**Product**
A battery-electric fixed-wing drone of 3.2 m span that takes off and lands vertically.

**Who needs it, and why**
- Flight schools, test teams and survey crews who work from fields and yards without a runway.
- They buy through dealers, who also fit the spares, so worn or broken units must come off one by one.

**Payload**
- 5 kg, in a box of 200 × 120 × 50 mm.
- Four M4 fixings on a 120 × 80 mm rectangle.

**Flight**
- Take-off mass with payload under 25 kg, the operators' licence limit.
- Full vertical thrust at least 1.5 times that weight.
- Cruise from 70 to 100 km/h.
- 50 minutes in the air on one charge, with two minutes of hover.
- 3.8 g in gusts and turns at full mass.
- Touch-down at 1.6 m/s with full payload, without damage.

**Power**
- 44.4 V on board, from two of the dealers' stock packs in series: 22.2 V, 25 Ah, 210 × 90 × 65 mm and 2.55 kg each.

**Environment**
- -15 to 50 °C, wet grass and a passing shower.

**Transport and set-up**
- One person rigs it in ten minutes without tools.
- No piece is longer than 1.8 m when packed.

**Volume, cost and maker**
- 100 aircraft a year.
- The airframe, without drives, packs and electronics, should cost no more than €5,000 to make.
- The maker is a light sheet and machining shop. It has no laminating room, and no money for matched steel moulds.

## Design

**1. What the brief asks of the structure**

The first budget for the empty aircraft is 16.1 kg. Adding up the pieces gives about 17.3 kg, and the leads another 1.1 kg. I therefore size for 18.4 kg empty and 23.4 kg loaded, a weight of 230 N. The cases are hover with one rotor at full thrust, 3.8 g on the wing, and touch-down.

**2. Lift and cruise get separate drives**

- A plain multicopter draws about 94 A in hover. 25 Ah / 94 A is 16 minutes, so it fails.
- Tilting rotors save a motor, but each pivot must hold 103 N and 3.5 N·m without play, and a jam halfway loses the aircraft.
- Four fixed lift rotors and a tail pusher need no moving mount. The stopped rotors cost drag.

**3. Four rotors around the wing**

- Each 546 mm propeller gives 103 N at 6,500 rpm. 4 × 103 / 230 = 1.79 times the weight.
- A 457 mm propeller needs about 546/457, or 1.2 times, the hover power.
- The motor axes stand 1,070 mm apart lengthwise and 1,040 mm across. The rear discs then clear the trailing edge by 30 mm in plan.
- With drives 85% efficient, hover needs 23.5 A × 44.4 V × 0.85 / 508 rad/s = 1.75 N·m, almost the whole 1.8 N·m rating, and full thrust about 3.2 of the 3.5 N·m peak. Drive is direct, on two ball bearings.
- The motors hang under the booms, so thrust presses them into their mounts. The price is blades less than 200 mm above the ground. They can cut feet and hands. The arming button holds back every throttle signal but sits beside the rear left rotor, so on the ground the autopilot also locks the motors until the pilot, with everyone clear, releases them by radio.

**4. A tube carries each boom, a thin shell streamlines it**

The spine is 24 × 1.5 mm aluminium 6061 tube. The front arm is the longer. At its 5.5 mm screw hole, 103 N × 518 mm = 53 N·m, which on a net section of about 430 mm³ is 123 MPa nominal. Two thumb screws, 169 mm apart, draw aluminium posts against a milled bracket in the wing, metal on metal. Six contacts in the same joint carry the motor phases, so no plug is handled separately. A key pin at each post stops a boom going on the wrong wing.

**5. A wing without laminate**

- Laminated skins would need a new room. Moulds for a 1.45 m injected skin would swallow the cost aim. Vacuum-formed polycarbonate needs one-sided tools.
- The skins are only 0.5 mm thick, so bought carbon tubes take the bending. Plywood ribs and spruce stringers hold the shape.
- Beyond the joiner's sleeve, 220 N acts 428 mm out: 94 N·m on a 20/17 mm spar (375 mm³) is 251 MPa. At the fuselage, about 375 N of each side's 437 N acts on the wing itself, some 0.63 m out; on the 30/26 mm joiner (1,155 mm³) that is about 205 MPa.
- A 12 mm tip spar laps the main spar. Two ribs 162 mm apart pass the bending across.

**6. Balance: packs forward, payload in the middle**

The packs sit 396 mm ahead of the rotor centre, against the pusher and tail. The payload's fixings centre 10 mm behind it, so removing 5 kg hardly shifts the balance. Two eyes on the wing stubs let the crew hang the aircraft and check.

**7. A tail that is also a foot**

A tail carried between the booms would tie together two units that must come off singly. A shallow V-tail on a pylon lifts off with two thumb screws. The fin below it carries the rudder and is the third foot.

The aileron is the largest surface. At 100 km/h and 20° it needs about 0.2 × 473 Pa × 0.034 m² × 0.053 m = 0.17 N·m. Each of the five surfaces has its own servo, rated at 1 N·m with a 2 N·m peak, 300:1 steel gears and a one-to-one link.

The pusher is rated at 2 N·m and 8,000 rpm, or 1.7 kW. Cruise takes about 16 A × 44.4 V = 0.7 kW.

**8. Legs that rock**

A 5 mm strip of aluminium 7075, clamped fast, would lose the travel that a sprung root adds. Each leg therefore rocks on a crest against a polyurethane buffer. It should absorb 12 J over 43 mm, at 400 N and 470 MPa, which is close to yield. But ½ × 400 N × 43 mm is only 8.6 J, and the buffer's preload isn't shown to add the rest. Load and stress must be reworked, and strip or buffer changed if they fall short, before a drop test.

**9. Heat, current and rain**

- The lift controllers sit in the wing, between fuselage and boom. Their finned plate and fan shed about 1.05 W/K, so 43 W warms them by 41 K.
- A lift controller draws 57 A at most, through 60 A contacts. Transition takes 160 A; the packs give 250 A. All five drives at full power take 293 A, which the packs bear only for seconds.
- The upper hatches close on foam seals. Boxes round their bolts drain outside.

**Making 100 a year**

- Fuselage, cone, boom, wing, tail and aileron skins, hatches: polycarbonate, vacuum formed, routed and painted. They part where each half can leave its tool.
- Frames, ribs and trays: laser-cut birch plywood. Tabs locate the fuselage frames, so these need little jigging.
- Joint rings, root ribs, servo bays, motor mounts, ruddervators and rudder: sintered PA12, where many fits meet in one piece.
- Boom brackets, posts and cooling plates: milled aluminium. Flat plates and leg blanks: laser-cut aluminium.
- Bought: motors, propellers, controllers, servos, carbon tubes, latches, contacts, packs and avionics.

**Putting it together**

1. Tab the fuselage skeleton together round the leg block, bond it into one half and close the other over it.
2. Slide in the legs from outside; fit the power board and avionics through the hatches. Looms are laid in before each shell closes.
3. Close the cone over its rings and fin frame. Slide in pusher, firewall and controller as one unit.
4. Thread ribs and bracket on the wing's tubes, hinge the aileron, then bond the skins.
5. Screw posts to the boom tubes, bond on saddle and mounts, close the shells and fit the motors.
6. Latch on the cone and screw on the V-tail. Slide in the joiners, latch on the wings and screw the booms under them.

For service, hinge wires pull out with pliers, servos lie under screwed covers, and leads have loops long enough to unplug.

**Check against the brief**

- Span 3.2 m: met.
- Payload: the fit is met. The bay leaves 236 mm of length and over 60 mm of depth across 120 mm; the plate has the four M4 nuts. Its strength under 5 kg at 3.8 g, or 186 N, is still to be calculated.
- Under 25 kg: not shown. The estimate is 23.4 kg, only 6% below the limit and 2.3 kg over my empty budget, and the fin's foot will add to it. To be weighed.
- Thrust 1.5 times weight: 1.79 calculated, to be tested.
- Cruise 70 to 100 km/h: missed at the low end; the top end is to be tested. With 0.85 m² and a lift coefficient of 1.25 it stalls at 68 km/h, so it should cruise at 85 or more. Empty, it stalls at about 60 and by the same margin needs 75. Loaded flight at 70 would take at least 0.85 × (85/70)² = 1.25 m² of wing, with more drag and mass, deeper stubs on the fuselage and longer booms: will the buyer accept 85 to 100 instead?
- 50 minutes: using 20 Ah, less 3.1 Ah for hover, 16.9 Ah / 16 A gives 63 minutes. To be tested.
- 3.8 g: open. The spar's 251 MPa has to be compared with its maker's bending strength; the bonded wing is to be load tested.
- Touch-down at 1.6 m/s: missed at the fin. ½ × 23.4 × 1.6² = 30 J. The legs stand 293 mm ahead of the rotor centre and the fin 1,040 mm behind it, so each leg takes 39%, or 11.7 J, which it can't yet be said to absorb. The legs are to be tested with the rotors still carrying the weight. They would miss too if the rotors were cut before contact, so the autopilot is set to keep these carrying until all three feet stand. The fin has no spring for its 22%, or 6.6 J, and is the weak spot. It must get a sprung foot, screwed on below it so that the pusher's blades come no nearer the ground and the rudder's wire can still be drawn; travel and load on the cone are still to be worked out.
- 44.4 V and stock packs: met, with 2 × 22.2 V; both fit the battery floor.
- -15 to 50 °C: to be tested; controllers may reach 91 °C, so their maker's limit must be confirmed.
- Shower and wet grass: to be tested. It is not sealed to any IP grade. The pusher's controller, behind the cone's open vents, must be potted like the others.
- Set-up: no tools needed; ten minutes to be timed.
- Units off one by one: missed at the air probes and the joints' plugs and sockets, which are bonded in and need screwed seats. Booms, V-tail, cone and wings come off by hand; legs, motors and servos are screwed on.
- Packed length: met. The wing is about 1.45 m, and a boom with its propellers in line 1.62 m, of the 1.8 m allowed.
- 100 a year: undecided until the hours per aircraft are added up; no piece needs a laminating room or a matched mould.
- €5,000: not costed. One-sided tools, laser-cut plywood and bought tubes serve it.

**A stiff fin and a small wing**

The model that follows has neither the fin's sprung foot, nor screwed seats for probes, plugs and sockets, nor a potted pusher controller, nor a larger wing. Foot, seats and potting hold up its release; the tools for wing, fuselage and booms wait for the buyer's answer on cruise.

design.py (build123d, millimetres) builds the pieces and their assembly, and ends with product, the parts list, where each made piece names the folder of its shop programs. Its other words: bodies: what moves as one, the first standing still; joins: how the copies of a body hold; joints: a tree, each at 0 in the pose drawn; loops: pins that close a linkage; cables: drawn only; order: each copy with the way it comes from, and how far; show: about six seconds of the product at work; carries: the load of its use; yearly: how many are made in a year; spec: the ratings, loads, sizes and flows of such a product; drives: what moves each axis; tools: tool points with their payload; balances: it walks, flies, swims or balances. Part 1 of 5:

FILE: design.py
"""VTOL fixed-wing drone, 3.2 m span: four lift rotors, a pusher, ailerons, ruddervators and a rudder.

x runs forward from the centre of the four rotors, y to the left wing, z up from the floor.
Handed pieces are drawn for the left side (side = 1) and mirrored for the right (side = -1).
"""
import math
from bisect import bisect
from functools import cache
from itertools import accumulate

from build123d import *


CUT, KEEP = Mode.SUBTRACT, Mode.INTERSECT
ON_FLOOR = (Align.CENTER, Align.CENTER, Align.MIN)

# ---------------------------------------------------------------- materials and fits
HULL_WALL, WING_WALL, BOOM_WALL = 1.2, 0.5, 1
GLUE = 0.15  # bond line
NOSE_DRAW, FIN_DRAW = 0.85, 0.95  # what is left of a wall where it is drawn down at a skin's nose, and over the fin
SEAM = 0.09  # from a parting to the rim of each half
STRIP, HULL_STRIP, BOOM_STRIP = 0.5, 20, 10  # strips that lap the seams from inside: thickness, widths
HULL_ROOM, WING_ROOM, BOOM_ROOM = HULL_WALL + GLUE, WING_WALL + GLUE, BOOM_WALL + GLUE
DRAFT, LEAD_IN = 1.5, 0.8
BLEND, BLUNT = 10, HULL_WALL + 0.9  # where wing roots, pylon and fin grow out of the fuselage: radius of the blend; of their trailing edges
PLY, THIN_PLY = 3, 2
TAB, WEB_TAB, TAB_PLAY = 10, 24, 0.3  # tabs and slots lock the plywood together
PRINT_WALL, THIN_WALL = 1.5, 1.2
SCREW_PILOT, SMALL_PILOT = 2.3, 1.75  # for ST2.9 and ST2.2

# ---------------------------------------------------------------- fuselage
HULL = [  # x, half width, bottom, top
    (-1055, 40, 228, 308), (-980, 42, 222, 308), (-900, 43, 217, 308), (-750, 43, 216, 308), (-600, 46, 212, 320), (-450, 56, 199, 339),
    (-300, 74, 181, 359), (-150, 98, 170, 379), (0, 119, 166, 394), (150, 130, 163, 400), (300, 131, 162, 391), (420, 121, 169, 369),
    (520, 98, 187, 336), (590, 66, 208, 303), (635, 35, 224, 274), (660, 13, 233, 257)]
HULL_FULLNESS = 2.25
TAIL_END, TAIL_JOINT, NOSE, NOSE_TIP = HULL[0][0], -515, HULL[-1][0], 667
HATCH_GAP = 0.5
HATCHES = {  # side view: mouth, corner, corner, mouth; corner radius
    "front": ([(167, 420), (167, 334), (555, 278), (615, 346)], 15),
    "rear": ([(-183, 400), (-183, 333), (-445, 295), (-473, 369)], 15),
    "belly": ([(135, 140), (135, 252), (-173, 252), (-173, 140)], 20)}
SILL_WIDTH, HATCH_FRAME_WIDTH, TONGUE_WIDTH, TONGUE = 17, 12, 24, 2.5
FRAME_X = {"nose": 584.5, "stop": 502.5, "gear": 273.5, "front": 168.5, "main": -178.5, "rear": -456.5}
FRAME_RIM, FRAME_POST = 18, 16
HATCH_BOLTS = {"front": (183, (65, -65), 371), "rear": (-442, (0,), 322)}  # rear face of the bolts' cases, y of the bolts, z
BOLT_CASE, BOLT_KNOB, BOLT_TRAVEL, BOLT_REACH, KNOB_HEIGHT = (32, 10, 8), 4, 7, 15.3, 27
DRIP_BACK, DRIP_FLOOR = 2.5, 6  # the boxes round the bolts: rear wall, floor under the bolt's axis
SEAL, SEAL_INSET, SEAL_ROOM = (4, 2), 5, 1.35  # foam on the sills: width, thickness; from the hatch frame's edge; what it is squeezed to
STRIKER, BOLT_HOLE = (14, 3), 3.3  # diameter, thickness
FLOOR_Z, TRAY_Z, TRAY_FRONT, WEB_Y = 215, 265, -215, 70
FLOOR_TAB_Y, SILL_TAB_Y, TRAY_TAB_Y, WEB_TAB_X, WEB_TAB_Z = 40, 30, {"rear": 45, "main": 77}, (-120, -45, 100), 290
PAYLOAD_HOLES, PAYLOAD_NUT = [(x, y) for x in (-70, 50) for y in (-40, 40)], 5.7  # M4
PUCK_X, PUCK_D, PUCK_Z, PUCK_CABLE_Y = -132, 58, 389, 10
PADS = {"front": 125, "rear": -488}  # flats for heading antennas
PROBE_Z, PROBE_TIP, PITOT_X, PITOT_Z, PITOT_TIP = 245, 815, 638, 205, 730
HOSE_PITCH, NIPPLE, PITOT_STEM_Z = 7, (3, 2, 8), 236  # nipples: outside, bore, length
VENT_X, VENT_PITCH, VENT_Z, VENT_LENGTH, VENT_WIDTH, VENT_RAKE = -902, 12, 267, 29, 5, 56
THRUST_Z, FIREWALL, FIREWALL_D, FIREWALL_SCREW_R = 268, 3, 77, 34
FIREWALL_LEAD_R, FIREWALL_VENT = 19, (13, 33, 15)  # vents: radius from and to, width
MOTOR_RING, RING_SCREW_X = (20, 70), -1040  # length, bore
CONE_TRAY_Z, CONE_TRAY, CONE_FRAME_X = 248, (-915, -800), -798.5
SLED_WIDTH, SLED_THICK, SLED_FLANGE, SLED_END, SLED_HOLE, SLED_EYE = 34, 1.5, 14.5, -903, 3.4, 4.5
FIN_LEAD_X, LEAD_Y, LEAD_HOLE, FIN_LEAD_HOLE = -860, 7, 12, (90, 10)  # where the rudder's lead goes down through the cone's tray, and through the fin's rib
JOINT_PEGS = (232, 306)  # z

# ---------------------------------------------------------------- legs
LEG_FRAME = Pos(234, 0, 186) * Rot(0, -17.5, 0)
LEG_START, LEG_TAB, LEG_RADIUS, LEG_ANGLES = (37, 24), 64, 70, (22, 69)
LEG_THICK, LEG_WIDTH, FOOT_WIDTH, LEG_BOW = 5, 35, 24, 4
# Aluminium springs less than laminate, so each leg rocks on a crest in its block, against a polyurethane buffer under its tab
LEG_BOLT_AT, LEG_CREST_AT, LEG_ROCK = 13, 56, 14  # along the tab; degrees
BUFFER, BUFFER_SET, BUFFER_WELL = (20, 8.5, 32), 2, 27  # outside, bore, free length; how far its bolt squeezes it
LEG_SPACER, LEG_SLOT, LEG_HOLE, LEG_PLATE = (8, 5.3), (11, 8.4), 5.5, (24, 2.5)
LEG_ROOF, LEG_LID_Z, LEG_WEB_X, LEG_RIB_Y, DRAIN = 10.5, 27, 19, (44, 85), 3
LEG_BLEND = [(52, 58, 26, -0.5), (62, 45, 15, 0), (71, 40, 13, 1)]  # along the leg, width, height, rise; its mouth is wide enough for the leg to rock
LEG_WINDOW = ([(203, 140), (203, 201), (265, 201), (265, 140)], 10)

# ---------------------------------------------------------------- wing (rows and stations in the wing's own frame)
WING_FRAME = Pos(111, 150, 306) * Rot(0.55, 0, 0) * Rot(0, -2.3, 0)
WING_ROWS = [(0, 0, -355, 0, 48), (1290, -128, -314, 0, 25)]  # y, leading edge, trailing edge, rise, thickness
WING_TIP_ROWS = [WING_ROWS[-1], (1330, -134, -314, 2, 23), (1370, -150, -320, 7, 19), (1405, -188, -326, 19, 14), (1432, -238, -334, 35, 9), (1450, -319, -342, 51, 4)]
FAIRING_ROWS = [(-100, 6, -372, 0, 59), (0, 0, -355, 0, 48)]
FAIRING_END, STUB_RIM, STUB_RIM_WALL = 149.6, 18, 2.5  # y at which the fuselage's skin ends; how far the rib reaches in under it, and how thick
EYE_X, EYE_Y, EYE_HEIGHT, EYE_THICK, EYE_HOLE = (12, -3, -38), 130, 15, 3, 6  # the aircraft is hung on these to find its balance; x of toe, top and heel
EYE_TONGUE = (-22, 4, 12)  # x from and to, depth
CAMBER, HALF_EDGE, EDGE_LAND, TIP_END = 0.02, WING_WALL + SEAM, 2, 2  # the two skins are bonded flat on each other behind the trailing edge, and come together over the last of the tip
AILERON = ((-271, 645), (-271, 1290))  # hinge line: x, y at each end
AILERON_HORN_Y, MID_HINGE_Y = 770, 967
AILERON_RIBS, HINGE_NOTCH, HORN_SLOT, HINGE_TUBE = {"root": 2, "middle": 325.2, "end": 643}, (-6.5, 4), (-20, 5), (3.2, 2.2, 319)  # along the hinge
RIB_Y = {"first": 105, "second": 190, "third": 275, "sleeve": 443.3, "middle": 544, "aileron": 643.5, "servo": 805, "hinge": MID_HINGE_Y, "outer": 1130, "tip": 1291.5}
STOUT_RIBS, RIB_WINDOW = ("aileron", "hinge", "tip"), (0.08, 7)  # these carry the hinge wire; windows: from this share of the chord, and what they leave all round
STRINGER, STRINGER_AT, STRINGER_SPAN, NOSE_DOWEL = (5, 4), (0.11, 0.25, 0.39, 0.53), (443, 1292), (5, 20, 1290)  # width, depth; shares of the chord; dowel: diameter, y from and to
SPIGOT, ROOT_RIB = 12, 16
MAIN_TUBE, REAR_TUBE = (-45, 310), (-131, 305.5)  # x, z
MAIN_JOINER, CENTRE_SLEEVE, MAIN_SLEEVE, REAR_JOINER, REAR_SLEEVE, SPAR = (30, 26), (32, 30.1), (34, 30.1), (16, 13), (18, 16.1), (20, 17)  # outside, bore
TIP_SPAR, TIP_SPAR_AT, TIP_SPAR_SPAN = (12, 10), (-177, 3.2), (800, 1295)  # in the wing's frame; it laps the wing's spar from the servo rib to the hinge rib
JOINER_HALF, SLEEVE_ROOT, SLEEVE_END, SPAR_END = 500, 151, 592, 1119
ADAPTER_LENGTH, SPAR_START = SLEEVE_END - JOINER_HALF - 1, JOINER_HALF + 0.3
WING_LATCH_X, LATCH_SINK, LATCH_POCKET = (-78, -265), 6, (-29, 51, 26)  # pocket: from, to, width
WING_PLUG_X, CHANNEL, CHANNEL_ROOF, LEAD_WAY, LEAD_WAY_D = -203, 54.6, 4, (-201, 6), 12  # ways for the cables through the ribs
# The cooling plate; its y runs inboard from the middle between the two controllers
ESC_BAY, ESC_SIZE, ESC_PITCH = (WING_PLUG_X, 191), (34, 84, 18), 120
ESC_PLATE, ESC_PLATE_CORNER = (46, -146, 168, 1.5), 5  # width, y from and to, thickness
ESC_FINS, ESC_FIN_PITCH, ESC_FIN_Y, ESC_FIN = 26, 10, -10, (1.2, 9, 44)  # y of their middle; thickness, height, length
ESC_PLATE_SCREWS, ESC_PLATE_HOLES = [(x, y) for x in (-19, 19) for y in (ESC_PLATE[1] + 5, 0, ESC_PLATE[2] - 5)], (2.5, 3.4)
FAN, FAN_BORE, FAN_Y, FAN_PITCH, FAN_GUARD = (40, 10), 38, 138, 32, 1  # size, thickness
AIR_SLOT, AIR_SLOT_Y = (34, 8), (-110, -120, -130)  # where the air leaves, between the last fins
ESC_SCREW_Y = 30

# ---------------------------------------------------------------- booms and rotors
BOOM_Y, ROTOR_X, BOOM_NECK = 520, 535, 430
STEM = [(-430, 14.5, 232, 268), (-290, 14.5, 243, 279), (-258, 14.5, 246, 285), (-228, 14.5, 249, 299), (-170, 14.5, 253, 308), (40, 14.5, 254, 312),
        (75, 14.5, 254, 308), (95, 14.5, 254, 300), (120, 14.5, 254, 292), (170, 14.5, 252, 288), (290, 14.5, 243, 279), (430, 14.5, 232, 268)]
POD = [(-105, 14.5, 232, 268), (-85, 19, 230, 267), (-55, 36, 225, 267), (-25, 47, 222, 267), (0, 49, 221, 266), (25, 46, 221, 264),
       (50, 37, 221, 259), (75, 22, 224, 251), (88, 11, 229, 244), (93, 3, 234, 239)]  # about the motor's axis
BOOM = [*((-ROTOR_X - x, *size) for x, *size in POD[:0:-1]), *STEM, *((ROTOR_X + x, *size) for x, *size in POD[1:])]
BOOM_END, BOOM_FULLNESS, SHELL_GAP = BOOM[-1][0], 2.5, 0.6
BOOM_TUBE, BOOM_Z, BOOM_KNEE, BOOM_DROOP, BOOM_BEND_R, BOOM_TUBE_END = (24, 21), 270, 164, 5, 100, 490
DOWEL, DOWEL_FROM_END = (4, 30), 14  # clocks each pod on the tube
THUMB_X, BUSH_TOP, BUSH_D, BUSH_LENGTH, BUSH_BORE, BUSH_EDGE = (17, -152), (331, 317.5), 10, 13, 5.5, 0.5
# The boom's joint with the wing. Posts and nut blocks are measured from their thumb screw, toward the other one.
CROWN_Z, NUT_Z = (BOOM_Z + d / 2 for d in BOOM_TUBE)  # the top of the tube, outside and inside
POST_Z, BRACKET_WIDTH = 293, 14  # where the posts bear on the bracket
POST, NUT_BLOCK = (-7.5, 19.5, 14), (-5, 19, 10, 6)  # from, to, width, height
POST_SCREW_X, POST_SCREW_HOLE, POST_SCREW_SINK = 14.5, 3.4, 7  # M3, countersunk
NUT_THREADS = [(0, 5, 0.8), (POST_SCREW_X, 3, 0.5)]  # x, diameter, pitch
KEY_PIN, KEY_AT, KEY_HOLES, KEY_DEPTH = (3, 26), (8, 3.5), (3.1, 3.3), 17  # holes: in the post, in the bracket
BOOM_PLUG_X, CONTACT_PITCH, CONTACT_D, CONTACT_HEAD, CONTACT_WIRE = -92, 8.5, 5, 6.5, 2.6  # six bullet contacts in a row, cross-bored for their leads
PIN_Z, PIN_HEAD, PIN_LENGTH, PIN_LEAD_Z = CROWN_Z + 1.3, 5.5, 17, CROWN_Z + 3.6
PIN_EXITS = (35, -55, 55)  # degrees from the boom's axis at which a motor's leads leave their pins, outermost first
SOCKET_Z, SOCKET_LENGTH, SOCKET_DEPTH, SOCKET_LEAD_Z = POST_Z + 1, 18.5, 12.5, 309.5
COLLAR, COLLAR_Z, SOCKET_BLOCK_Z = (52, 9), POST_Z - 0.4, 314.5  # length, width; the top of the saddle's collar; the top of the sockets' block
PLUG_FLOOR = (COLLAR[0] + 2, COLLAR[1] + 1, 1.2)
SADDLE, SADDLE_GAP, SADDLE_ROOF, TUNNEL_WIDTH = (-162, 40), 0.3, 1, 24.3
MOTOR_Z, MOTOR_D, MOTOR_HEIGHT, MOTOR_SCREW_Z, MOTOR_PCD = 240, 72, 35, 266.5, 30
MOTOR_WELL, SPACER_HOLE = MOTOR_D + 4, 6.5
MOTOR_PLATE, MOTOR_PLATE_X, MOTOR_SPACER, POD_PLUG_AT = (48, 32, 2.5), -8, (6, 4.2), (-18, 28.3, 248)
LIFT_PROP_R, LIFT_PITCH, LIFT_HUB, PROP_PCD, PROP_PLATE, BLADE_CAMBER = 273, 229, 7, 18, (28, 2.5), 0.04
LIFT_BLADE = [(10, 22, 5.5), (36, 25, 4.5), (60, 47, 4.5), (85, 52, 4), (150, 43, 3), (230, 28, 2), (262, 19, 1.5), (LIFT_PROP_R, 7, 1)]  # radius, chord, thickness
PUSHER_D, PUSHER_HEIGHT, PUSHER_NECK, PUSHER_PITCH, PUSHER_HUB = 60, 52, 19, 305, 14
ROTOR_POSES, PUSHER_POSE, BLADE_ROOT = (0, 0, 0, -6), 6, 45
PUSHER_BLADE = [(10, 20, 10), (35, 24, 8), (70, 37, 6), (110, 39, 4.5), (170, 29, 3), (215, 17, 2), (228, 6, 1)]

# ---------------------------------------------------------------- tail
TAIL_ORIGIN, TAIL_DIHEDRAL = (-780, 0, 326), 10.4
TAIL_FRAME = Pos(TAIL_ORIGIN) * Rot(TAIL_DIHEDRAL, 0, 0)
TAIL_CENTRE_ROW = (0, 0, -263, 0, 27)
TAIL_ROWS = [(52, -19, -266, 0, 26), (428, -155, -286, 0, 14)]
TAIL_TIP_ROWS = [TAIL_ROWS[-1], (445, -167, -291, 2, 12.5), (460, -189, -300, 7, 10.5), (474, -228, -311, 15, 8), (485, -290, -319, 24, 4.5)]
RUDDERVATOR, RUDDERVATOR_HORN_Y = ((-215, 52), (-250, 428)), 180
TAIL_SPAR, TAIL_SPAR_LINE = (8, 6), ((-62, 12), (-172, 380))
TAIL_RIB_Y, TAIL_DOWEL = {"inner": 210, "middle": 290, "outer": 370, "tip": 429.5}, (3, 56, 426)
TAIL_THUMB_X, TAIL_THUMB_Z, PYLON_BOSS_Z, TAIL_PLUG_X, TAIL_PLUG_Z = (-835, -949), 336, 318, -892, 318
PYLON_BOSS, BOSS_SOCKET, BOSS_SLOT, THUMB_WELL, PYLON_GAP = 12, 12.4, 1.6, 14, 0.5  # the rear socket and screw hole are slotted
TAIL_SEAT_X, TAIL_SEAT_Z, TAIL_SEAT = (-964, -820), 311, (2.5, 10, 26, (50, 39))  # the flat on which the thumb screws clamp the tail: its plate; depth, length and widths of its two pads
TAIL_FOOT = [(-822, 16), (-962, 10)]  # x, half width
FIN_FRAME = Location(Plane((0, 0, 0), x_dir=(1, 0, 0), z_dir=(0, -1, 0)))  # y up, z to the right
PYLON_ROWS = [(270, -669, -1046, 0, 50), (340, -809, -1035, 0, 40)]
FIN_ROWS = [(0, -1016, -1074, 0, 9), (18, -986, -1070, 0, 11), (52, -953, -1061, 0, 13), (107, -916, -1048, 0, 16), (148, -881, -1038, 0, 19),
            (183, -843, -1029, 0, 21), (212, -801, -1022, 0, 26), (245, -745, -1014, 0, 34)]
RUDDER, RUDDER_HORN_Y = ((-1026, 36), (-987, 198)), 160
FIN_SKID, FIN_FOOT, FIN_FRAME_TOP, FIN_FRAME_FRONT = 0.6, 28, 211, -816  # the frame in the fin: stands out below; is solid up to here; its top and front
FIN_WEB, WIRE_WELL = 9.5, 4  # the frame's web, from the hinge; the bore below the rudder's wire

# ---------------------------------------------------------------- servo linkage, about the hinge: x forward, y along the hinge, z out of the skin
PUSHROD, HORN_RADIUS, HORN_THICK, BALL_LENGTH = 62, 20, 3, 5
SERVO = (40, 70, 3, 39, 15)  # x from and to, y from and to, thickness
SERVO_LUGS, LUG_THICK, LUG_HALF, SERVO_PLAY = [(36, 10), (36, 26), (74, 11)], 1.5, 3.5, 0.3
LUG_Z = -LUG_THICK / 2  # on the servo's middle plane, so that it is turned over for the right side
COVER, COVER_THICK, COVER_CORNER = (30, 83, -8, 44), 1.5, 5
COVER_SCREWS = [(x, y) for x in (35, 78) for y in (-2, 38)]
HINGE_WIRE, HINGE_BORE, HINGE_GAP, WIRE_SEAT, WIRE_GRIP, WEB_SET = 2, 2.3, 1, 10, 6, 11
THROW = {"aileron": 20, "ruddervator": 25, "rudder": 25}

# ---------------------------------------------------------------- electrics
PACK, PACK_X, PACK_PAD, STRAP_X, STRAP_WIDTH = (210, 65, 90), 396, 2, (340, 450), 25
BOARD, BOARD_CORNER, BOARD_AT, BOARD_THICK = (88, 180), 4, (234, 0, 228), 2
BOARD_HOLES = [(x, side * y) for x, y in ((-38, 42), (31, 46)) for side in (-1, 1)]
BOARD_INLETS = [(31, 22), (31, -22)]  # the two packs
BOARD_OUTLETS = [(-37.5, y) for y in (59, 26, -59, -26, 0)]  # one for each controller: left wing, right wing, pusher
BOARD_LEADS = {"servos": (37, 71), "autopilot": (37, -71)}
GROMMET_HOLE, GROMMET_WALL = 13, 0.7
# Connectors: length, width and height of each half
QS10, QS10_POLES, FEEDER, FEEDER_POLES = (38, 18, 22), (19, 8), (24.5, 12, 14), (12.5, 6)  # poles: pitch, hole
PLUG, PLUG_NOSE, PLUG_CUPS = (53, 12.5, 10), 38.4, (-15.1, -8.25, 8.25, 15.1)  # D-sub 9W4
PHASE_PLUG, PHASE_CUPS = (24, 10, 14), (-7.5, 0, 7.5)  # 5 mm contacts
AWG, BEND = {6: 8, 12: 4.5, 22: 1.3}, 3.3  # leads over their insulation; their bends' radius, in diameters
SMALL_PLUG, CUP, GRIP = (20, 8, 8), 5, -0.015  # CUP: length of the solder cups; GRIP: the play in a socket that holds its plug
AUTOPILOT_X, AUTOPILOT, DAMPER, AIRSPEED, RADIO_HEIGHT = -290, (94, 44, 31), (14, 6), (30, 24, 10), 14
AUTOPILOT_PORT_Z, CONE_SERVO_Z, SERVO_LEAD_Y = TRAY_Z + DAMPER[1] + 12, 288, 24
RADIO_AT, RECEIVER_AT, AIRSPEED_Z, PUSHER_ESC_X = (-390, -19), (-390, 19), PROBE_Z - HOSE_PITCH / 2, -965
SWITCH_STATION, SWITCH_DEPTH = (-405, 55), 10  # x, angle from the keel
BUSH, PANEL_HOLE, PANEL_NUT, LOCK_WASHER = 6.35, 6.5, (8, 2), (10, 6.4, 0.6)  # switch and SMA socket, one on each side, have 1/4 inch bushes; nut: flats, height
PANEL_FLANGE, SMA_BORE, SMA_LENGTH, SWITCH_BUSH = -HULL_WALL - 0.25, 4.6, 10, 5
LATCH_SCREWS = [(24, 0), (40, 0), (-20, 4), (-20, -4)]
TAIL_LATCH = Location(Plane((TAIL_JOINT, 45, 271), x_dir=(-1, 0, 0), z_dir=(0, 1, 0)))
BELLY_LATCH_AT, BELLY_SCREW_PITCH = [(4.7, 236.5), (4, 264.5)], 7  # x and z between the screws of the latch, and of its keeper
BELLY_BASE, BELLY_HOLE, NUT_PLATE = 0.8, 2.8, (15, 8, 2.5)


# ================================================================ tools for drawing
def steps(a, b, count):
    return [a + (b - a) * k / count for k in range(count + 1)]


@cache
def slopes(rows):
    rates = [[(v - u) / (b[0] - a[0]) for u, v in zip(a[1:], b[1:])] for a, b in zip(rows, rows[1:])]
    return [[2 * p * q / (p + q) if p * q > 0 else 0 for p, q in zip(before, after)] for before, after in zip(rates[:1] + rates, rates + rates[-1:])]


def through(rows, x):
    """The row at x, on curves that pass through the rows and never overshoot them."""
    k = min(max(bisect(rows, x, key=lambda row: row[0]) - 1, 0), len(rows) - 2)
    h = rows[k + 1][0] - rows[k][0]
    t, slope = (x - rows[k][0]) / h, slopes(tuple(rows))
    if not 0 <= t <= 1:
        return [a + t * (b - a) for a, b in zip(rows[k][1:], rows[k + 1][1:])]
    return [(1 - t) ** 2 * ((1 + 2 * t) * a + t * h * p) + t * t * ((3 - 2 * t) * b + (t - 1) * h * q) for a, b, p, q in zip(rows[k][1:], rows[k + 1][1:], slope[k], slope[k + 1])]


def evenly(rows, a, b, step):
    """Stations from a to b at even distances along the outline: a loft through uneven sections bulges."""
    fine = steps(a, b, 400)
    sizes = [through(rows, x) for x in fine]
    run = [0, *accumulate(math.hypot(fine[1] - fine[0], max(abs(v - u) for u, v in zip(p, q))) for p, q in zip(sizes, sizes[1:]))]
    table = list(zip(run, fine))
    return [through(table, s)[0] for s in steps(0, run[-1], max(round(run[-1] / step), 3))]


def closed(*edges):
    """A closed wire of curves in order, with straight lines across the gaps between them."""
    gaps = [Edge.make_line(a @ 1, b @ 0) for a, b in zip(edges, edges[1:] + edges[:1]) if (a @ 1 - b @ 0).length > 1e-4]
    return Wire([*edges, *gaps])


def lofted(*runs):
    """One solid through several runs of sections; each run begins where the last one ends."""
    skin = [face for run in runs for face in Shell.make_loft(run, len(run) == 2).faces()]
    return Solid(Shell([Face(runs[0][0]), *skin, Face(runs[-1][-1])]))


def crossing(rising, low, high):
    """Where a function passes zero, from below at low to above at high."""
    for _ in range(22):
        middle = (low + high) / 2
        low, high = (middle, high) if rising(middle) < 0 else (low, middle)
    return low


def curve(points):
    return Edge.make_spline(list(points), parameters=list(range(len(points))))


def block(x0, x1, y0, y1, z0, z1, at=Location()):
    return at * Solid.make_box(x1 - x0, y1 - y0, z1 - z0, Plane((x0, y0, z0)))


def rod(start, end, d, at=Location()):
    start, end = Vector(start), Vector(end)
    return at * Solid.make_cylinder(d / 2, (end - start).length, Plane(start, z_dir=end - start))


def peg(start, end, d, at=Location()):
    """A rod whose far end has a lead-in."""
    solid = rod(start, end, d)
    return at * solid.chamfer(LEAD_IN, None, solid.edges().filter_by(GeomType.CIRCLE).sort_by_distance(end)[:1])


def mouth(start, into, d):
    """The lead-in of a bore that begins at start."""
    return Solid.make_cone(d / 2 + LEAD_IN + 1, d / 2 - 0.5, LEAD_IN + 1.5, Plane(Vector(start) - Vector(into).normalized(), z_dir=into))


def slab(x0, x1, y0, y1, z0, z1, radius, at=Location()):
    """A block with its upright edges rounded."""
    face = Face(Wire.make_polygon([(x0, y0, z0), (x1, y0, z0), (x1, y1, z0), (x0, y1, z0)]))
    return at * Solid.extrude(face.fillet_2d(radius, face.vertices()), (0, 0, z1 - z0))


def tabs(spots, width, height, play=0.0):
    """Rectangles for tabs, or with play for their slots."""
    return [Pos(*p) * Face.make_rect(width + play, height + play) for p in spots]


def spot(place, *point):
    return (place * Pos(*point)).position


def facing(origin, z, x=None):
    return Location(Plane(Vector(origin), x_dir=x, z_dir=z))


def other_side(place, own="y"):
    """The place on the right side, for a piece that is symmetric (or mirrored) across its own axis of that name."""
    plane, flip = Plane(place), lambda v: Vector(v.X, -v.Y, v.Z)
    return facing(flip(plane.origin), flip(plane.z_dir) * (-1 if own == "z" else 1), flip(plane.x_dir) * (-1 if own == "x" else 1))


def pair(place, own="y"):
    return [place, other_side(place, own)]


def pairs(places, own="y"):
    """All the left ones, then all the right ones."""
    return [*places, *(other_side(p, own) for p in places)]


def mirrored(left):
    with BuildPart() as part:
        add(left)
        mirror(about=Plane.XZ, mode=Mode.REPLACE)
    return part.part


def rimmed(outer, inner, parting, side, wall):
    """The two lines of a skin's section, with a square rim at the nose and a flat land behind the tail."""
    def line(points, least):
        xs = accumulate((p.X for p in points), lambda before, x: min(x, before - 0.05))
        heights = [least, *(max(side * (p.Z - parting), least) for p in points[1:-1]), least, least]
        return [Vector(x, points[0].Y, parting + side * h) for x, h in zip([*xs, outer[-1].X - EDGE_LAND], heights)]
    return [Vector(outer[0].X, outer[0].Y, parting + side * SEAM), *line(outer, SEAM + wall)], line(inner, SEAM)


class Body:
    """A streamlined body along x: rows of half width, bottom and top; its halves part at y = 0."""

    def __init__(self, rows, fullness, step):
        self.rows, self.n, self.step = rows, fullness, step

    def _skin(self, x, angle):
        half, low, high = through(self.rows, x)
        reach = (abs(math.sin(angle)) ** self.n + abs(math.cos(angle)) ** self.n) ** (-1 / self.n)
        y = half * reach * math.sin(angle)
        return Vector(x, y, (low + high) / 2 - ((high - low) / 2 - math.tan(math.radians(DRAFT)) * y) * reach * math.cos(angle))

    def point(self, x, angle, inset=0.0):
        """On the left flank, at an angle from the keel, so far under the skin."""
        around = self._skin(x, angle + 0.01) - self._skin(x, angle - 0.01)
        inward = Vector(0, -around.Z, around.Y).normalized()
        taper = (self._skin(x + 1, angle) - self._skin(x - 1, angle)).dot(inward) / 2
        p = self._skin(x, angle) + inward * inset * math.hypot(1, taper)
        return Vector(x, p.Y if 0.001 < angle < math.pi - 0.001 else 0, p.Z)

    def seat(self, x, angle):
        """A place on the left flank, z out."""
        along, around = self._skin(x + 1, angle) - self._skin(x - 1, angle), self._skin(x, angle + 0.01) - self._skin(x, angle - 0.01)
        return facing(self._skin(x, angle), around.cross(along), along)

    def beam(self, x, z, inset):
        """Half the width at that height."""
        return self.point(x, crossing(lambda angle: self.point(x, angle, inset).Z - z, 0, math.pi), inset).Y

    def distance(self, point):
        """Of a point from the skin; negative inside."""
        def size(x, y, z):
            half, low, high = through(self.rows, x)
            return (abs(y / half) ** self.n + abs((z - (low + high) / 2) / ((high - low) / 2 - math.tan(math.radians(DRAFT)) * abs(y))) ** self.n) ** (1 / self.n)
        x, y, z = point
        here = size(x, y, z)
        return (here - 1) * 0.01 / math.hypot(size(x + 0.01, y, z) - here, size(x, y + 0.01, z) - here, size(x, y, z + 0.01) - here)

    def flank(self, x, inset=0.0, side=1, down=False, seam=0.0):
        points = [self.point(x, a, inset) for a in steps(0, math.pi, 14)]
        lean = math.tan(math.radians(DRAFT))
        ways = [Vector(0, side, lean) * (points[1] - points[0]).length, Vector(0, -side, lean) * (points[-1] - points[-2]).length]
        points = [Vector(p.X, side * max(p.Y, seam), p.Z) for p in points]
        if down:
            points, ways = points[::-1], [-ways[1], -ways[0]]
        return Edge.make_spline(points, ways, parameters=list(range(15)), scale=False)

    def ring(self, x, inset=0.0):
        return closed(self.flank(x, inset), self.flank(x, inset, -1, True))

    def stations(self, x0, x1):
        return evenly(self.rows, x0, x1, self.step)

    def solid(self, x0, x1, inset=0.0):
        return Solid.make_loft([self.ring(x, inset) for x in self.stations(x0, x1)])

    def half(self, x0, x1):
        return Solid.make_loft([closed(self.flank(x, seam=SEAM)) for x in self.stations(x0, x1)])

    def half_shell(self, x0, x1, wall):
        return Solid.make_loft([closed(self.flank(x, seam=SEAM), self.flank(x, wall, down=True, seam=SEAM)) for x in self.stations(x0, x1)])

    def strip(self, x0, x1, crest, width, inset):
        """What laps the keel's or the crest's seam from inside."""
        def across(x, depth):
            reach = math.atan(width / 2 / through(self.rows, x)[0])
            points = [(a, self.point(x, abs(crest * math.pi - abs(a)), depth)) for a in steps(-reach, reach, 4)]
            return [Vector(x, math.copysign(p.Y, a), p.Z) for a, p in points]
        return Solid.make_loft([closed(curve(across(x, inset)), curve(across(x, inset + STRIP)[::-1])) for x in self.stations(x0, x1)])


class Panel:
    """A lifting surface along y: rows of leading edge, trailing edge, rise and thickness; NACA four-digit sections."""

    def __init__(self, rows, camber=0.0, edge=HALF_EDGE, step=14, wall=WING_WALL):
        self.rows, self.camber, self.edge, self.step = rows, camber, edge, step
        self.wall, self.room = wall, wall + GLUE
        self.root, self.tip = rows[0][0], rows[-1][0]

    def _skin(self, y, u):
        nose, tail, rise, thick = through(self.rows, y)
        s, chord = u * u, nose - tail
        half = 5 * thick * (0.2969 * abs(u) - 0.126 * s - 0.3516 * s ** 2 + 0.2843 * s ** 3 - 0.1036 * s ** 4) + self.edge * s
        return Vector(nose - chord * s, y, rise + 4 * self.camber * chord * s * (1 - s) + math.copysign(1, u) * half)

    def point(self, y, u, inset=0.0, fade=2):
        """u runs from -1 at the trailing edge below, round the nose at 0, to 1 at the trailing edge above."""
        way = (self._skin(y, u + 1e-4) - self._skin(y, u - 1e-4)).normalized()
        sweep = through(self.rows, y + 0.5)[0] - through(self.rows, y - 0.5)[0]  # a swept nose keeps its wall; the allowance fades toward the flanks
        return self._skin(y, u) + Vector(-way.Z - (math.hypot(1, sweep) - 1) * max(way.Z, 0) ** fade, 0, way.X) * inset

    def u_at(self, x, y):
        nose, tail = through(self.rows, y)[:2]
        return math.sqrt((nose - x) / (nose - tail))

    def height(self, x, y, side):
        """z of the upper (1) or lower (-1) skin, or of the mean line (0)."""
        u = self.u_at(x, y)
        return self._skin(y, side * u).Z if side else (self._skin(y, u).Z + self._skin(y, -u).Z) / 2

    def line(self, y, u0, u1, inset=0.0):
        return curve([self.point(y, u, inset) for u in steps(u0, u1, 32 if u0 * u1 < 0 else 16)])

    def ring(self, y, inset=0.0, first=0.0, last=1.0):
        if first:
            return closed(self.line(y, -last, -first, inset), self.line(y, first, last, inset))
        return closed(self.line(y, -last, last, inset))

    def solid(self, y0, y1, inset=0.0, first=0.0, last=1.0):
        ys = (y0, y1) if len(self.rows) == 2 else evenly(self.rows, y0, y1, self.step)
        return Solid.make_loft([self.ring(y, inset, first, last) for y in ys], len(ys) == 2)

    def layer(self, y0, y1, side, outer, inner, first, last):
        """What lies between two depths under the upper or the lower skin."""
        return Solid.make_loft([closed(self.line(y, side * first, side * last, outer), self.line(y, side * last, side * first, inner)) for y in (y0, y1)], True)

    def skin(self, y, side, flat=False):
        """The outer and the inner line of the upper or the lower skin, as points from nose to tail that keep clear of the parting."""
        nose, tail, rise, _ = through(self.rows, y)
        lift = self.wall * math.hypot(1, through(self.rows, y + 0.5)[2] - through(self.rows, y - 0.5)[2])
        if flat:
            outer, inner = ([Vector(nose - back + (tail - nose + back) * u * (0.2 + 0.8 * u), y, rise) for u in steps(0, 1, 16)] for back in (0, self.wall))
        else:
            outer, inner = ([self.point(y, side * u, inset * min(NOSE_DRAW + 2 * u * u, 1)) for u in steps(0, 1, 16)] for inset in (0, self.wall))
        return rimmed(outer, inner, rise, side, self.wall if flat and side > 0 else lift)

    def dowel(self, d, y0, y1):
        """The ends of a dowel that lies as far forward in the nose as it can."""
        def centre(y):
            nose = through(self.rows, y)[0]
            room = [self.point(y, u, self.wall) for u in steps(-0.3, 0.3, 60)]
            at = lambda back: Vector(nose - back, y, self.height(nose - back, y, 0))
            return at(crossing(lambda back: min((p - at(back)).length for p in room) - 0.51 * d, self.room + 1, 3 * d))
        return centre(y0), centre(y1)

    def blended(self, frame, body, buried, end, inset=0.0):
        """The panel grown out of a body, from y = buried inside it to y = end, with a blend all round and a round trailing edge."""
        def point(y, u, depth):
            """Beyond 1, u turns round the trailing edge."""
            last = self.u_at(through(self.rows, y)[1] + BLUNT, y)
            if abs(u) <= 1:
                return spot(frame, self.point(y, u * last, depth - (BLUNT - self.edge) * u ** 12, 1))
            above, below = (self.point(y, side * last, depth - BLUNT + self.edge) for side in (1, -1))
            arm = (above - below) * math.copysign(0.5, u)
            return spot(frame, (above + below) / 2 + arm.rotate(Axis.Y, -90 * math.copysign(abs(u) - 1, u)))

        us = [*steps(-1, 1, 32), 2]
        turns = [math.radians(a) for a in steps(12, 90, 5)]
        blend = [(BLEND - (BLEND + inset) * math.cos(a) - 0.8 * (1 - math.sin(a)), (BLEND + inset) * math.sin(a) - BLEND) for a in turns]  # off the body, under the panel

        def section(ys, depth):
            *flank, tail = (point(y, u, depth) for y, u in zip(ys, us))
            return Wire([curve(flank), Edge.make_three_point_arc(flank[-1], tail, flank[0])])

        levels = [[crossing(lambda y: body.distance(point(y, u, depth)) - off, buried, end) for u in us] for off, depth in blend]
        foot = sum(levels[-1]) / len(us)
        shares = [0, 1] if len(self.rows) == 2 else [(y - foot) / (end - foot) for y in evenly(self.rows, *sorted((foot, end)), self.step)]
        flare = [section(ys, depth) for ys, (_, depth) in zip(levels, blend)]
        free = [section([y + (end - y) * share for y in levels[-1]], inset) for share in sorted(shares)[1:]]
        return lofted([section([buried] * len(us), inset), flare[0]], flare, [flare[-1], *free])

    def seat(self, x, y, side, sink=0.0):
        """A place on the skin: x forward, z out."""
        at = lambda x, y: Vector(x, y, self.height(x, y, side))
        forward = (at(x + 5, y) - at(x - 5, y)).normalized()
        return facing(at(x, y), forward.cross(at(x, y + 5) - at(x, y - 5)) * side, forward) * Pos(0, 0, -sink)


class Hinge:
    """The hinge of a control surface on a panel's mean line, and the linkage on one side of it."""

    def __init__(self, panel, ends, horn_y, side):
        self.panel, self.side = panel, side
        self.start, self.end = (Vector(x, y, panel.height(x, y, 0)) for x, y in ends)
        self.length, axis = (self.end - self.start).length, (self.end - self.start).normalized()
        forward = axis.cross(Vector(0, 0, 1)).normalized()
        self.frame = facing(self.start, forward.cross(axis), forward)  # x forward, y along the hinge
        self.horn = (horn_y - self.start.Y) / axis.Y
        level = self.frame * Pos(0, self.horn, 0) * Rot(0 if side > 0 else 180, 0, 0)
        p = spot(level, PUSHROD, 0, 0)
        skin = (level.inverse() * Pos(p.X, p.Y, panel.height(p.X, p.Y, side))).position.Z
        self.linkage = level * Rot(0, -math.degrees(math.asin((skin + 1.2 - SERVO[4] / 2) / PUSHROD)), 0)

    def at(self, along, x=0.0):
        return spot(self.frame, x, along, 0)

    def half(self, along, x=0.0):
        """Half the panel's thickness there."""
        p = self.at(along, x)
        return (self.panel.height(p.X, p.Y, 1) - self.panel.height(p.X, p.Y, -1)) / 2

    def nose(self, a, b, extra):
        seam = (0, 0, 1) if abs(self.end.Z - self.start.Z) < 1e-9 else None
        return Solid.make_loft([Wire.make_circle(self.half(s) + extra, Plane(self.at(s), x_dir=seam, z_dir=self.end - self.start)) for s in (a, b)], True)

    def behind(self, x, a, b):
        return block(-150, x, a, b, -40, 40, self.frame)


hull, boom = Body(HULL, HULL_FULLNESS, 22), Body(BOOM, BOOM_FULLNESS, 9)
pod = Body([(x - ROTOR_X, *size) for x, *size in BOOM], BOOM_FULLNESS, 7)
wing, wing_tip, fairing = Panel(WING_ROWS, CAMBER), Panel(WING_TIP_ROWS, CAMBER), Panel(FAIRING_ROWS, CAMBER)
tail, tail_tip, tail_centre = Panel(TAIL_ROWS), Panel(TAIL_TIP_ROWS, step=6), Panel([TAIL_CENTRE_ROW, TAIL_ROWS[0]])
fin, pylon = Panel(FIN_ROWS, wall=HULL_WALL), Panel(PYLON_ROWS, wall=HULL_WALL)
aileron, ruddervator, rudder = Hinge(wing, AILERON, AILERON_HORN_Y, -1), Hinge(tail, RUDDERVATOR, RUDDERVATOR_HORN_Y, -1), Hinge(fin, RUDDER, RUDDER_HORN_Y, 1)
TO_WING = WING_FRAME.inverse()
WING_LATCHES = [wing.seat(x, 0, 1, LATCH_SINK) * Rot(0, 0, 90) for x in WING_LATCH_X]
WING_PLUG = facing((WING_PLUG_X, 0, wing.height(WING_PLUG_X, 0, 0)), (0, 1, 0), (1, 0, 0))  # plugs: z from the socket to the plug
POSTS = [Pos(THUMB_X[0], 0, 0) * Rot(0, 0, 180), Pos(THUMB_X[1], 0, 0)]
CONTACT_X = [(2.5 - k) * CONTACT_PITCH for k in range(6)]  # three for the front motor, three for the rear one
PIN_AT = [Pos(BOOM_PLUG_X, 0, 0) * Rot(0, 0, turn) * Pos(x, 0, 0) * Rot(0, 0, angle) for turn in (0, 180) for x, angle in zip(CONTACT_X, PIN_EXITS)]  # x along the lead
POD_PLUG = facing(POD_PLUG_AT, (1, 0, 0), (0, 0, 1))
CONE_PLUG = facing((TAIL_JOINT, 0, THRUST_Z), (-1, 0, 0), (0, 1, 0))
CONE_SERVO_PLUG = Pos(0, 0, CONE_SERVO_Z - THRUST_Z) * CONE_PLUG
TAIL_PLUG = facing((TAIL_PLUG_X, 0, TAIL_PLUG_Z), (0, 0, 1), (0, 1, 0))
ESC_SEAT = wing.seat(*ESC_BAY, -1, -0.5)
FIREWALL_AT = facing((TAIL_END - FIREWALL / 2, 0, THRUST_Z), (1, 0, 0), (0, 1, 0))
SWITCH_AT = hull.seat(SWITCH_STATION[0], math.radians(SWITCH_STATION[1]))
BELLY_LATCH, BELLY_KEEPER = (hull.seat(x, crossing(lambda a: hull.point(x, a).Z - z, 0, math.pi)) * Pos(0, 0, 0.05) * Rot(0, 0, 90) for x, z in BELLY_LATCH_AT)  # x down
BELLY_SCREWS = [(way * BELLY_SCREW_PITCH / 2, 0) for way in (-1, 1)]
RING_SCREWS = [hull.seat(RING_SCREW_X, math.radians(angle)) * Pos(0, 0, 0.05) for angle in (45, 135)]
square = lambda radius: [(radius * math.cos(a), radius * math.sin(a)) for a in (math.radians(45 + 90 * k) for k in range(4))]
MOTOR_HOLES, PROP_HOLES, FIREWALL_HOLES = square(MOTOR_PCD / 2), square(PROP_PCD / 2), square(FIREWALL_SCREW_R)


def side_view(corners, radius, shrink=0.0):
    """An opening right through the fuselage, drawn from the side; its two inner corners are round."""
    points = [Vector(x, -200, z) for x, z in corners]
    face = Face(Wire.make_polygon(points))
    face = face.fillet_2d(radius, [v for v in face.vertices() if min((Vector(v) - p).length for p in points[1:3]) < 1e-3])
    return Solid.extrude(Face(face.outer_wire().offset_2d(-shrink, Kind.INTERSECTION)) if shrink else face, (0, 400, 0))


def side_window(x0, x1, z0, z1, radius, shrink=0.0):
    return slab(x0 + shrink, x1 - shrink, z0 + shrink, z1 - shrink, -200, 0, radius - shrink, Location(Plane.XZ))


def sill_frame(name):
    """On the sill of a hatch: x forward along it, z toward the hatch (a belly hatch hangs at -z)."""
    rear, front = sorted(HATCHES[name][0][1:3])
    way = Vector(front[0] - rear[0], 0, front[1] - rear[1]).normalized()
    return facing((rear[0], 0, rear[1]), way.cross(Vector(0, 1, 0)), way)


def sill_x(name, x):
    plane = Plane(sill_frame(name))
    return (x - plane.origin.X) / plane.x_dir.X


def deck(place, x0, x1, inset=HULL_ROOM):
    """Outline of a flat plate whose middle plane is at place, and which meets the skin on both sides."""
    def half(x):
        return min(hull.beam(p.X, p.Z, inset) for p in (spot(place, x, 0, z) for z in (-PLY / 2, PLY / 2)))
    edge = [(x, half(x)) for x in steps(x0, x1, 12)]
    return Face(closed(curve([Vector(x, -y) for x, y in edge]), curve([Vector(x, y) for x, y in edge[::-1]])))


def bulkhead(x, inset=HULL_ROOM):
    """Outline of a frame across the fuselage, in its own plane: x to the left, y up."""
    narrow = min((x - PLY / 2, x + PLY / 2), key=lambda v: through(HULL, v)[0])
    return Face(Plane.YZ.offset(narrow).to_local_coords(hull.ring(narrow, inset)))


def latch_pilots(place, holes=LATCH_SCREWS):
    return [rod((x, y, 1), (x, y, -10), SCREW_PILOT, place) for x, y in holes]


def latch_backing(place, x0, x1, half, holes):
    """What a latch or keeper is screwed into: a floor, and a rib along its screws."""
    rib = max(y for _, y in holes) + 4
    return [block(x0, x1, -half, half, -3, 30, place), block(x0, x1, -rib, rib, -12, 0, place)]


def latch_pocket(place):
    start, end, width = LATCH_POCKET
    return slab(start, end, -width / 2 + 1, width / 2 - 1, 0, 30, 3, place)


def plug_room(place, size, z0, z1, wall=GLUE):
    return slab(-size[0] / 2 - wall, size[0] / 2 + wall, -size[1] / 2 - wall, size[1] / 2 + wall, z0, z1, 3 + wall, place)


def span_tube(at, d, y0, y1, place=Location()):
    return rod((at[0], y0, at[1]), (at[0], y1, at[1]), d, place)


SLEEVES = [(MAIN_TUBE, MAIN_SLEEVE[0]), (REAR_TUBE, REAR_SLEEVE[0])]
CENTRE_SLEEVES = [(MAIN_TUBE, CENTRE_SLEEVE[0]), (REAR_TUBE, REAR_SLEEVE[0])]
WIRE_HOLE, WIRE_SLOT = (spot(WING_FRAME * WING_PLUG, 0, 0, 0).X, spot(WING_FRAME * WING_PLUG, 0, 0, 0).Z), (44, 20)


# ================================================================ fuselage
def hull_openings():
    return {"latch seat": [side_window(TAIL_JOINT - 20, TAIL_JOINT - LATCH_POCKET[0] + 1, *TAIL_LATCH_BAND, 9)],
            "leg saddle": [side_view(*LEG_WINDOW)], "hatch openings": [side_view(*h) for h in HATCHES.values()]}


def stub_top(x, y):
    """Where an upright line meets the upper skin of the wing's stub."""
    p = spot(TO_WING, x, y, WING_FRAME.position.Z + 25)
    return spot(WING_FRAME, p.X, p.Y, fairing.height(p.X, p.Y, 1)).Z

def stub_openings():
    (start, _, width), (x0, x1, _) = LATCH_POCKET, EYE_TONGUE
    seats = [slab(-width / 2, width / 2, start - 1, 20, -2, 30, 9, Pos((WING_FRAME * p).position)) for p in WING_LATCHES]
    return {"latch seats": seats, "slot for the eye": [slab(x0 - 2, x1 + 2, -EYE_THICK / 2 - 0.3, EYE_THICK / 2 + 0.3, -6, 6, 1.7, Pos(0, EYE_Y, stub_top(x1, EYE_Y)))]}


def skin_holes(place, spots, d):
    """Square to the skin: mouth, direction, size, depth."""
    return [(spot(place, x, y, 1), -Plane(place).z_dir, d, 4) for x, y in spots]


def every(openings):
    return [solid for solids in openings.values() for solid in solids]


def bores(holes):
    return [rod(at, Vector(at) + Vector(along) * depth, d) for at, along, d, depth in holes]


TAIL_LATCH_BAND = [TAIL_LATCH.position.Z + v * LATCH_POCKET[2] / 2 for v in (-1, 1)]
HULL_HOLES = [((PITOT_X, 0, PITOT_Z + 12), (0, 0, 1), 6, 18), *skin_holes(SWITCH_AT, [(0, 0)], PANEL_HOLE), *skin_holes(BELLY_KEEPER, BELLY_SCREWS, BELLY_HOLE)]
LEFT_HOLES = [((PUCK_X, PUCK_CABLE_Y, PUCK_Z - 4), (0, 0, -1), 6, 12)]
BELLY_HOLES = [hole for p in pair(BELLY_LATCH) for hole in skin_holes(p, BELLY_SCREWS, BELLY_HOLE)]
CONE_HOLES = [hole for p in RING_SCREWS for hole in skin_holes(p, [(0, 0)], 2.4)]


def wing_stub(inset=0.0):
    return fairing.blended(WING_FRAME, hull, fairing.root, 2 + inset, inset)


@cache
def hull_skin():
    """The left half as it is formed, with the wing's stub."""
    with BuildPart() as room:
        add([hull.solid(TAIL_JOINT - 2, NOSE + 1, HULL_WALL), wing_stub(HULL_WALL)])
    with BuildPart() as part:
        add([hull.half(TAIL_JOINT + SEAM, NOSE), wing_stub()])
        add(room.part, mode=CUT)
        split(bisect_by=Plane((0, FAIRING_END, 0), z_dir=(0, -1, 0)))
    return part.part


@cache
def hull_half():
    with BuildPart() as part:
        add(hull_skin())
        add(every(hull_openings() | stub_openings()) + bores(HULL_HOLES), mode=CUT)
    return part.part


@cache
def make_hull_shell(side=1):
    if side < 0:
        return mirrored(hull_half())
    with BuildPart() as part:
        add(hull_half())
        add(bores(LEFT_HOLES), mode=CUT)
    return part.part


SEAM_STRIPS = {"Front keel strip": (hull, 276, 582, False), "Rear keel strip": (hull, -480, -181, False), "Crest strip": (hull, -176, 166, True),  # x from and to, at the crest
               "Cone keel strip": (hull, -770, -573, False), "Cone crest strip": (hull, -715, -573, True),
               "Boom keel strip": (boom, -417, 417, False), "Front boom strip": (boom, 85, 417, True), "Rear boom strip": (boom, -417, -245, True)}


@cache
def make_seam_strip(name):
    # Bonded into one half, it is the ledge that the other half is glued on; rings, motor mounts, tail seat and fin frame lap the rest of the seams
    body, x0, x1, crest = SEAM_STRIPS[name]
    with BuildPart() as part:
        add(body.strip(x0, x1, crest, *((HULL_STRIP, HULL_ROOM) if body is hull else (BOOM_STRIP, BOOM_ROOM))))
        if name == "Crest strip":
            add(bores(LEFT_HOLES), mode=CUT)
    return part.part


def under_tail():
    """From the side, what the tail takes off the pylon."""
    def edge(u):
        middle, root = spot(Pos(TAIL_ORIGIN), tail_centre.point(0, u, -PYLON_GAP)), spot(TAIL_FRAME, tail.point(tail.root, u, -PYLON_GAP))
        p = middle
        for _ in range(4):
            (nose, end), x = through(PYLON_ROWS, p.Z)[:2], p.X + 5 * (1 + u) ** 8  # the wall is broad at the swept nose
            p = middle + (root - middle) * (max(pylon.height(x, p.Z, 1) - HULL_WALL, 0) / root.Y if end < x < nose else 0)
        return Vector(p.X, -50, p.Z)
    under = curve([edge(u) for u in steps(-1, -0.04, 24)])
    start, end = under @ 0, under @ 1
    return Solid.extrude(Face(closed(under, *Wire.make_polygon([end, end + Vector(20, 0, 25), start + Vector(-20, 0, 25), start + Vector(-20, 0, 0)], close=False).edges())), (0, 100, 0))


def cone_openings(side):
    places = [Location(Plane.XZ) * Pos(VENT_X + k * VENT_PITCH, VENT_Z) * Rot(0, 0, VENT_RAKE) for k in (-1, 0, 1)]
    vents = [slab(-VENT_LENGTH / 2, VENT_LENGTH / 2, -VENT_WIDTH / 2, VENT_WIDTH / 2, -200, 0, 2.2, place) for place in places]
    return {"cooling vents": vents, "latch seat": [side_window(TAIL_JOINT - LATCH_POCKET[1] - 1, TAIL_JOINT + 20, *TAIL_LATCH_BAND, 4)], "seat for the tail": [under_tail()],
            "rudder's cut-out": [slab(-80, skin_edge(rudder) + 1, 0, rudder.length, -40, 40, 2.2, FIN_FRAME * rudder.frame)],
            **({"servo bay": [FIN_FRAME * servo_window(rudder)]} if side < 0 else {})}


def pylon_and_fin(inset=0.0):
    return [pylon.blended(FIN_FRAME, hull, pylon.root, pylon.tip - 2 + inset, inset), fin.blended(FIN_FRAME, hull, fin.tip, FIN_SKID - 3 * inset, FIN_DRAW * inset)]


@cache
def cone_solid(inset=0.0):
    with BuildPart() as part:
        add([hull.solid(TAIL_END + SEAM - inset, TAIL_JOINT - SEAM + inset, inset), *pylon_and_fin(inset)])
    return part.part


@cache
def cone_skin():
    """The left half as it is formed, with pylon and fin; the fin is the third foot."""
    with BuildPart() as part:
        add(cone_solid())
        add(cone_solid(HULL_WALL), mode=CUT)
        split(bisect_by=Plane((0, SEAM, 0), z_dir=(0, 1, 0)))
    return part.part


@cache
def make_cone_shell(side=1):
    with BuildPart() as part:
        add(cone_skin())
        add(every(cone_openings(side)) + bores(CONE_HOLES), mode=CUT)
    return part.part if side > 0 else mirrored(part.part)


def hatch_span(name):
    xs = [x for x, _ in HATCHES[name][0]]
    return min(xs) - 12, max(xs) + 12


def knob_slots(name):
    x, ys, z = HATCH_BOLTS[name]
    start = x + BOLT_KNOB
    return [Pos(start, y, z) * Rot(sill_frame(name).orientation) * slab(-6, BOLT_TRAVEL + 7, -2.5, 2.5, 0, 60, 2.2) for y in ys]


def weep_holes(name):
    """Through the hatch, level with the floor of each bolt's box."""
    x, ys, z = HATCH_BOLTS[name]
    x, z = x + BOLT_CASE[0] / 2, z - DRIP_FLOOR + DRAIN / 2
    return [((x, math.copysign(hull.beam(x, z, 0) + 3, y), z), (0, -math.copysign(1, y), 0), DRAIN, 9) for y in ys]


@cache
def make_hatch(name):
    """Drawn on its sill."""
    x0, x1 = hatch_span(name)
    with BuildPart() as shell:
        add(hull.solid(x0, x1))
        add(side_view(*HATCHES[name], HATCH_GAP), mode=KEEP)
        add(hull.solid(x0 - 2, x1 + 2, HULL_WALL), mode=CUT)
        add(bores(BELLY_HOLES) if name == "belly" else knob_slots(name) + bores(weep_holes(name)), mode=CUT)
    with BuildPart() as part:
        add(sill_frame(name).inverse() * shell.part)
    return part.part


SILLS = {"front": ("front", "nose"), "rear": ("rear", "main")}  # the frames behind and ahead
SILL_AT = {n: sill_frame(n) * Pos(0, 0, -PLY / 2) for n in SILLS}
HATCH_FRAME_AT = {n: sill_frame(n) * Pos(0, 0, PLY / 2 + SEAL_ROOM if n in SILLS else -PLY / 2) for n in HATCHES}
FORMER_AT = {n: Location(Plane.YZ.offset(x - DRIP_BACK - PLY / 2)) for n, (x, _, _) in HATCH_BOLTS.items()}
FRAME_AT = {n: Location(Plane.YZ.offset(x)) for n, x in FRAME_X.items()}
PAYLOAD_PLATE_AT = Pos(0, 0, HATCHES["belly"][0][1][1] + PLY / 2)
FLOOR_AT, TRAY_AT, CONE_TRAY_AT = (Pos(0, 0, z - PLY / 2) for z in (FLOOR_Z, TRAY_Z, CONE_TRAY_Z))


def tongue_z(name):
    return spot(HATCH_FRAME_AT[name], sill_x(name, FRAME_X[SILLS[name][1]]), 0, 0).Z


def sill_z(name, frame):
    return spot(SILL_AT[name], sill_x(name, FRAME_X[frame]), 0, 0).Z


@cache
def make_sill(name):
    x0, x1 = (sill_x(name, FRAME_X[f] + way * (PLY / 2 + 0.55)) for f, way in zip(SILLS[name], (1, -1)))
    with BuildPart() as part:
        with BuildSketch():
            add(deck(SILL_AT[name], x0, x1))
            add(deck(SILL_AT[name], x0 + SILL_WIDTH, x1 - 2 * SILL_WIDTH, SILL_WIDTH), mode=CUT)
            add(tabs([(x, y) for x in (x0, x1) for y in (-SILL_TAB_Y, SILL_TAB_Y)], 2 * PLY + 1, TAB))
        extrude(amount=PLY / 2, both=True)
    return part.part


def hatch_frame_ends(name):
    corners, radius = HATCHES[name]
    return radius + 4, math.dist(*corners[1:3]) - radius - 4


HATCH_HEEL = 8  # the front hatch's frame reaches so far back over its sill, between the fuselage's corners


def hatch_outline(name, inset=0.0):
    x0, x1 = hatch_frame_ends(name)
    with BuildSketch() as sketch:
        add(deck(HATCH_FRAME_AT[name], x0, x1))
        if name == "front":
            half = sketch.vertices().group_by(Axis.X)[0].sort_by(Axis.Y)[-1].Y
            Polygon((x0, -half), (x0, half), (x0 - HATCH_HEEL, half - 12), (x0 - HATCH_HEEL, 12 - half), align=None)
    return Face(sketch.face().outer_wire().offset_2d(-inset, Kind.INTERSECTION)) if inset else sketch.face()


@cache
def make_hatch_seal(name):
    # Shut across the high end of its sill: what comes in at the seam runs off outside it
    x0, x1 = hatch_frame_ends(name)
    with BuildPart() as part:
        with BuildSketch():
            add(hatch_outline(name, SEAL_INSET))
            add(hatch_outline(name, SEAL_INSET + SEAL[0]), mode=CUT)
            with Locations((x1 if name == "front" else x0, 0)):
                Rectangle(2 * (SEAL_INSET + SEAL[0] + 1), 300, mode=CUT)
        extrude(amount=SEAL[1] / 2, both=True)
    return part.part


@cache
def make_hatch_frame(name):
    x0, x1 = hatch_frame_ends(name)
    with BuildPart() as part:
        with BuildSketch():
            add(hatch_outline(name))
            add(deck(HATCH_FRAME_AT[name], x0 + HATCH_FRAME_WIDTH - HATCH_HEEL * (name == "front"), x1 - HATCH_FRAME_WIDTH, HATCH_FRAME_WIDTH + HULL_ROOM), mode=CUT)
            if name in SILLS:  # the tongue hooks into the frame ahead
                tip = sill_x(name, FRAME_X[SILLS[name][1]] + TONGUE)
                with Locations(((x1 - 5 + tip) / 2, 0)):
                    RectangleRounded(tip - x1 + 5, TONGUE_WIDTH, 2)
        extrude(amount=PLY / 2, both=True)
    return part.part


@cache
def make_hatch_former(name):  # carries the spring bolts
    _, ys, z = HATCH_BOLTS[name]
    with BuildPart() as part:
        with BuildSketch():
            add(bulkhead(FORMER_AT[name].position.X))
            with Locations((0, z - 9)):
                Rectangle(300, 100, align=(Align.CENTER, Align.MIN), mode=KEEP)
            with Locations([(y, z - 8) for y in ys]):
                SlotCenterToCenter(16, 3.5, rotation=90, mode=CUT)
        extrude(amount=PLY / 2, both=True)
    return part.part


@cache
def make_drip_box(name, side=1):
    # Bonded under the hatch all round a bolt: it shuts the knob's slot off from the bay, and leads rain out to the weep hole
    if side < 0:
        return mirrored(make_drip_box(name, 1))
    x, (y, *_), z = HATCH_BOLTS[name]
    end, inner, floor = x + BOLT_CASE[0] + 1, y - BOLT_CASE[1] / 2 - 1, z - DRIP_FLOOR
    with BuildPart() as part:
        add(hull.solid(x - DRIP_BACK, end + THIN_WALL, HULL_ROOM))
        add(block(x - 5, end + 5, inner - THIN_WALL, 150, floor - THIN_WALL, 420), mode=KEEP)
        add(block(x, end, inner, 150, floor, 420), mode=CUT)
        add(slab(y - BOLT_HOLE / 2, y + BOLT_HOLE / 2, z - BOLT_HOLE / 2, 420, x - 5, x, 1.5, Location(Plane.YZ)), mode=CUT)  # the bolt drops in here
    return part.part


@cache
def make_striker():
    # On the frame, toward the hatch: its bolt goes 5 mm into the two, and bears on metal
    with BuildPart() as part:
        with BuildSketch():
            Circle(STRIKER[0] / 2)
            Circle(BOLT_HOLE / 2, mode=CUT)
        extrude(amount=STRIKER[1] / 2, both=True)
    return part.part


def frame_slots(name):
    """For the tabs of sills, floor, tray and wing webs."""
    both_sides = lambda y, z, width, height: tabs([(-y, z), (y, z)], width, height, TAB_PLAY)
    slots = [slot for sill, frames in SILLS.items() if name in frames for slot in both_sides(SILL_TAB_Y, sill_z(sill, name), TAB, PLY + 0.6)]
    if name in ("gear", "stop"):
        slots += both_sides(FLOOR_TAB_Y, FLOOR_AT.position.Z, TAB, PLY)
    if name in TRAY_TAB_Y:
        slots += both_sides(TRAY_TAB_Y[name], TRAY_AT.position.Z, TAB, PLY)
    if name in ("front", "main"):
        slots += both_sides(WEB_Y, WEB_TAB_Z, PLY, WEB_TAB)
    return slots
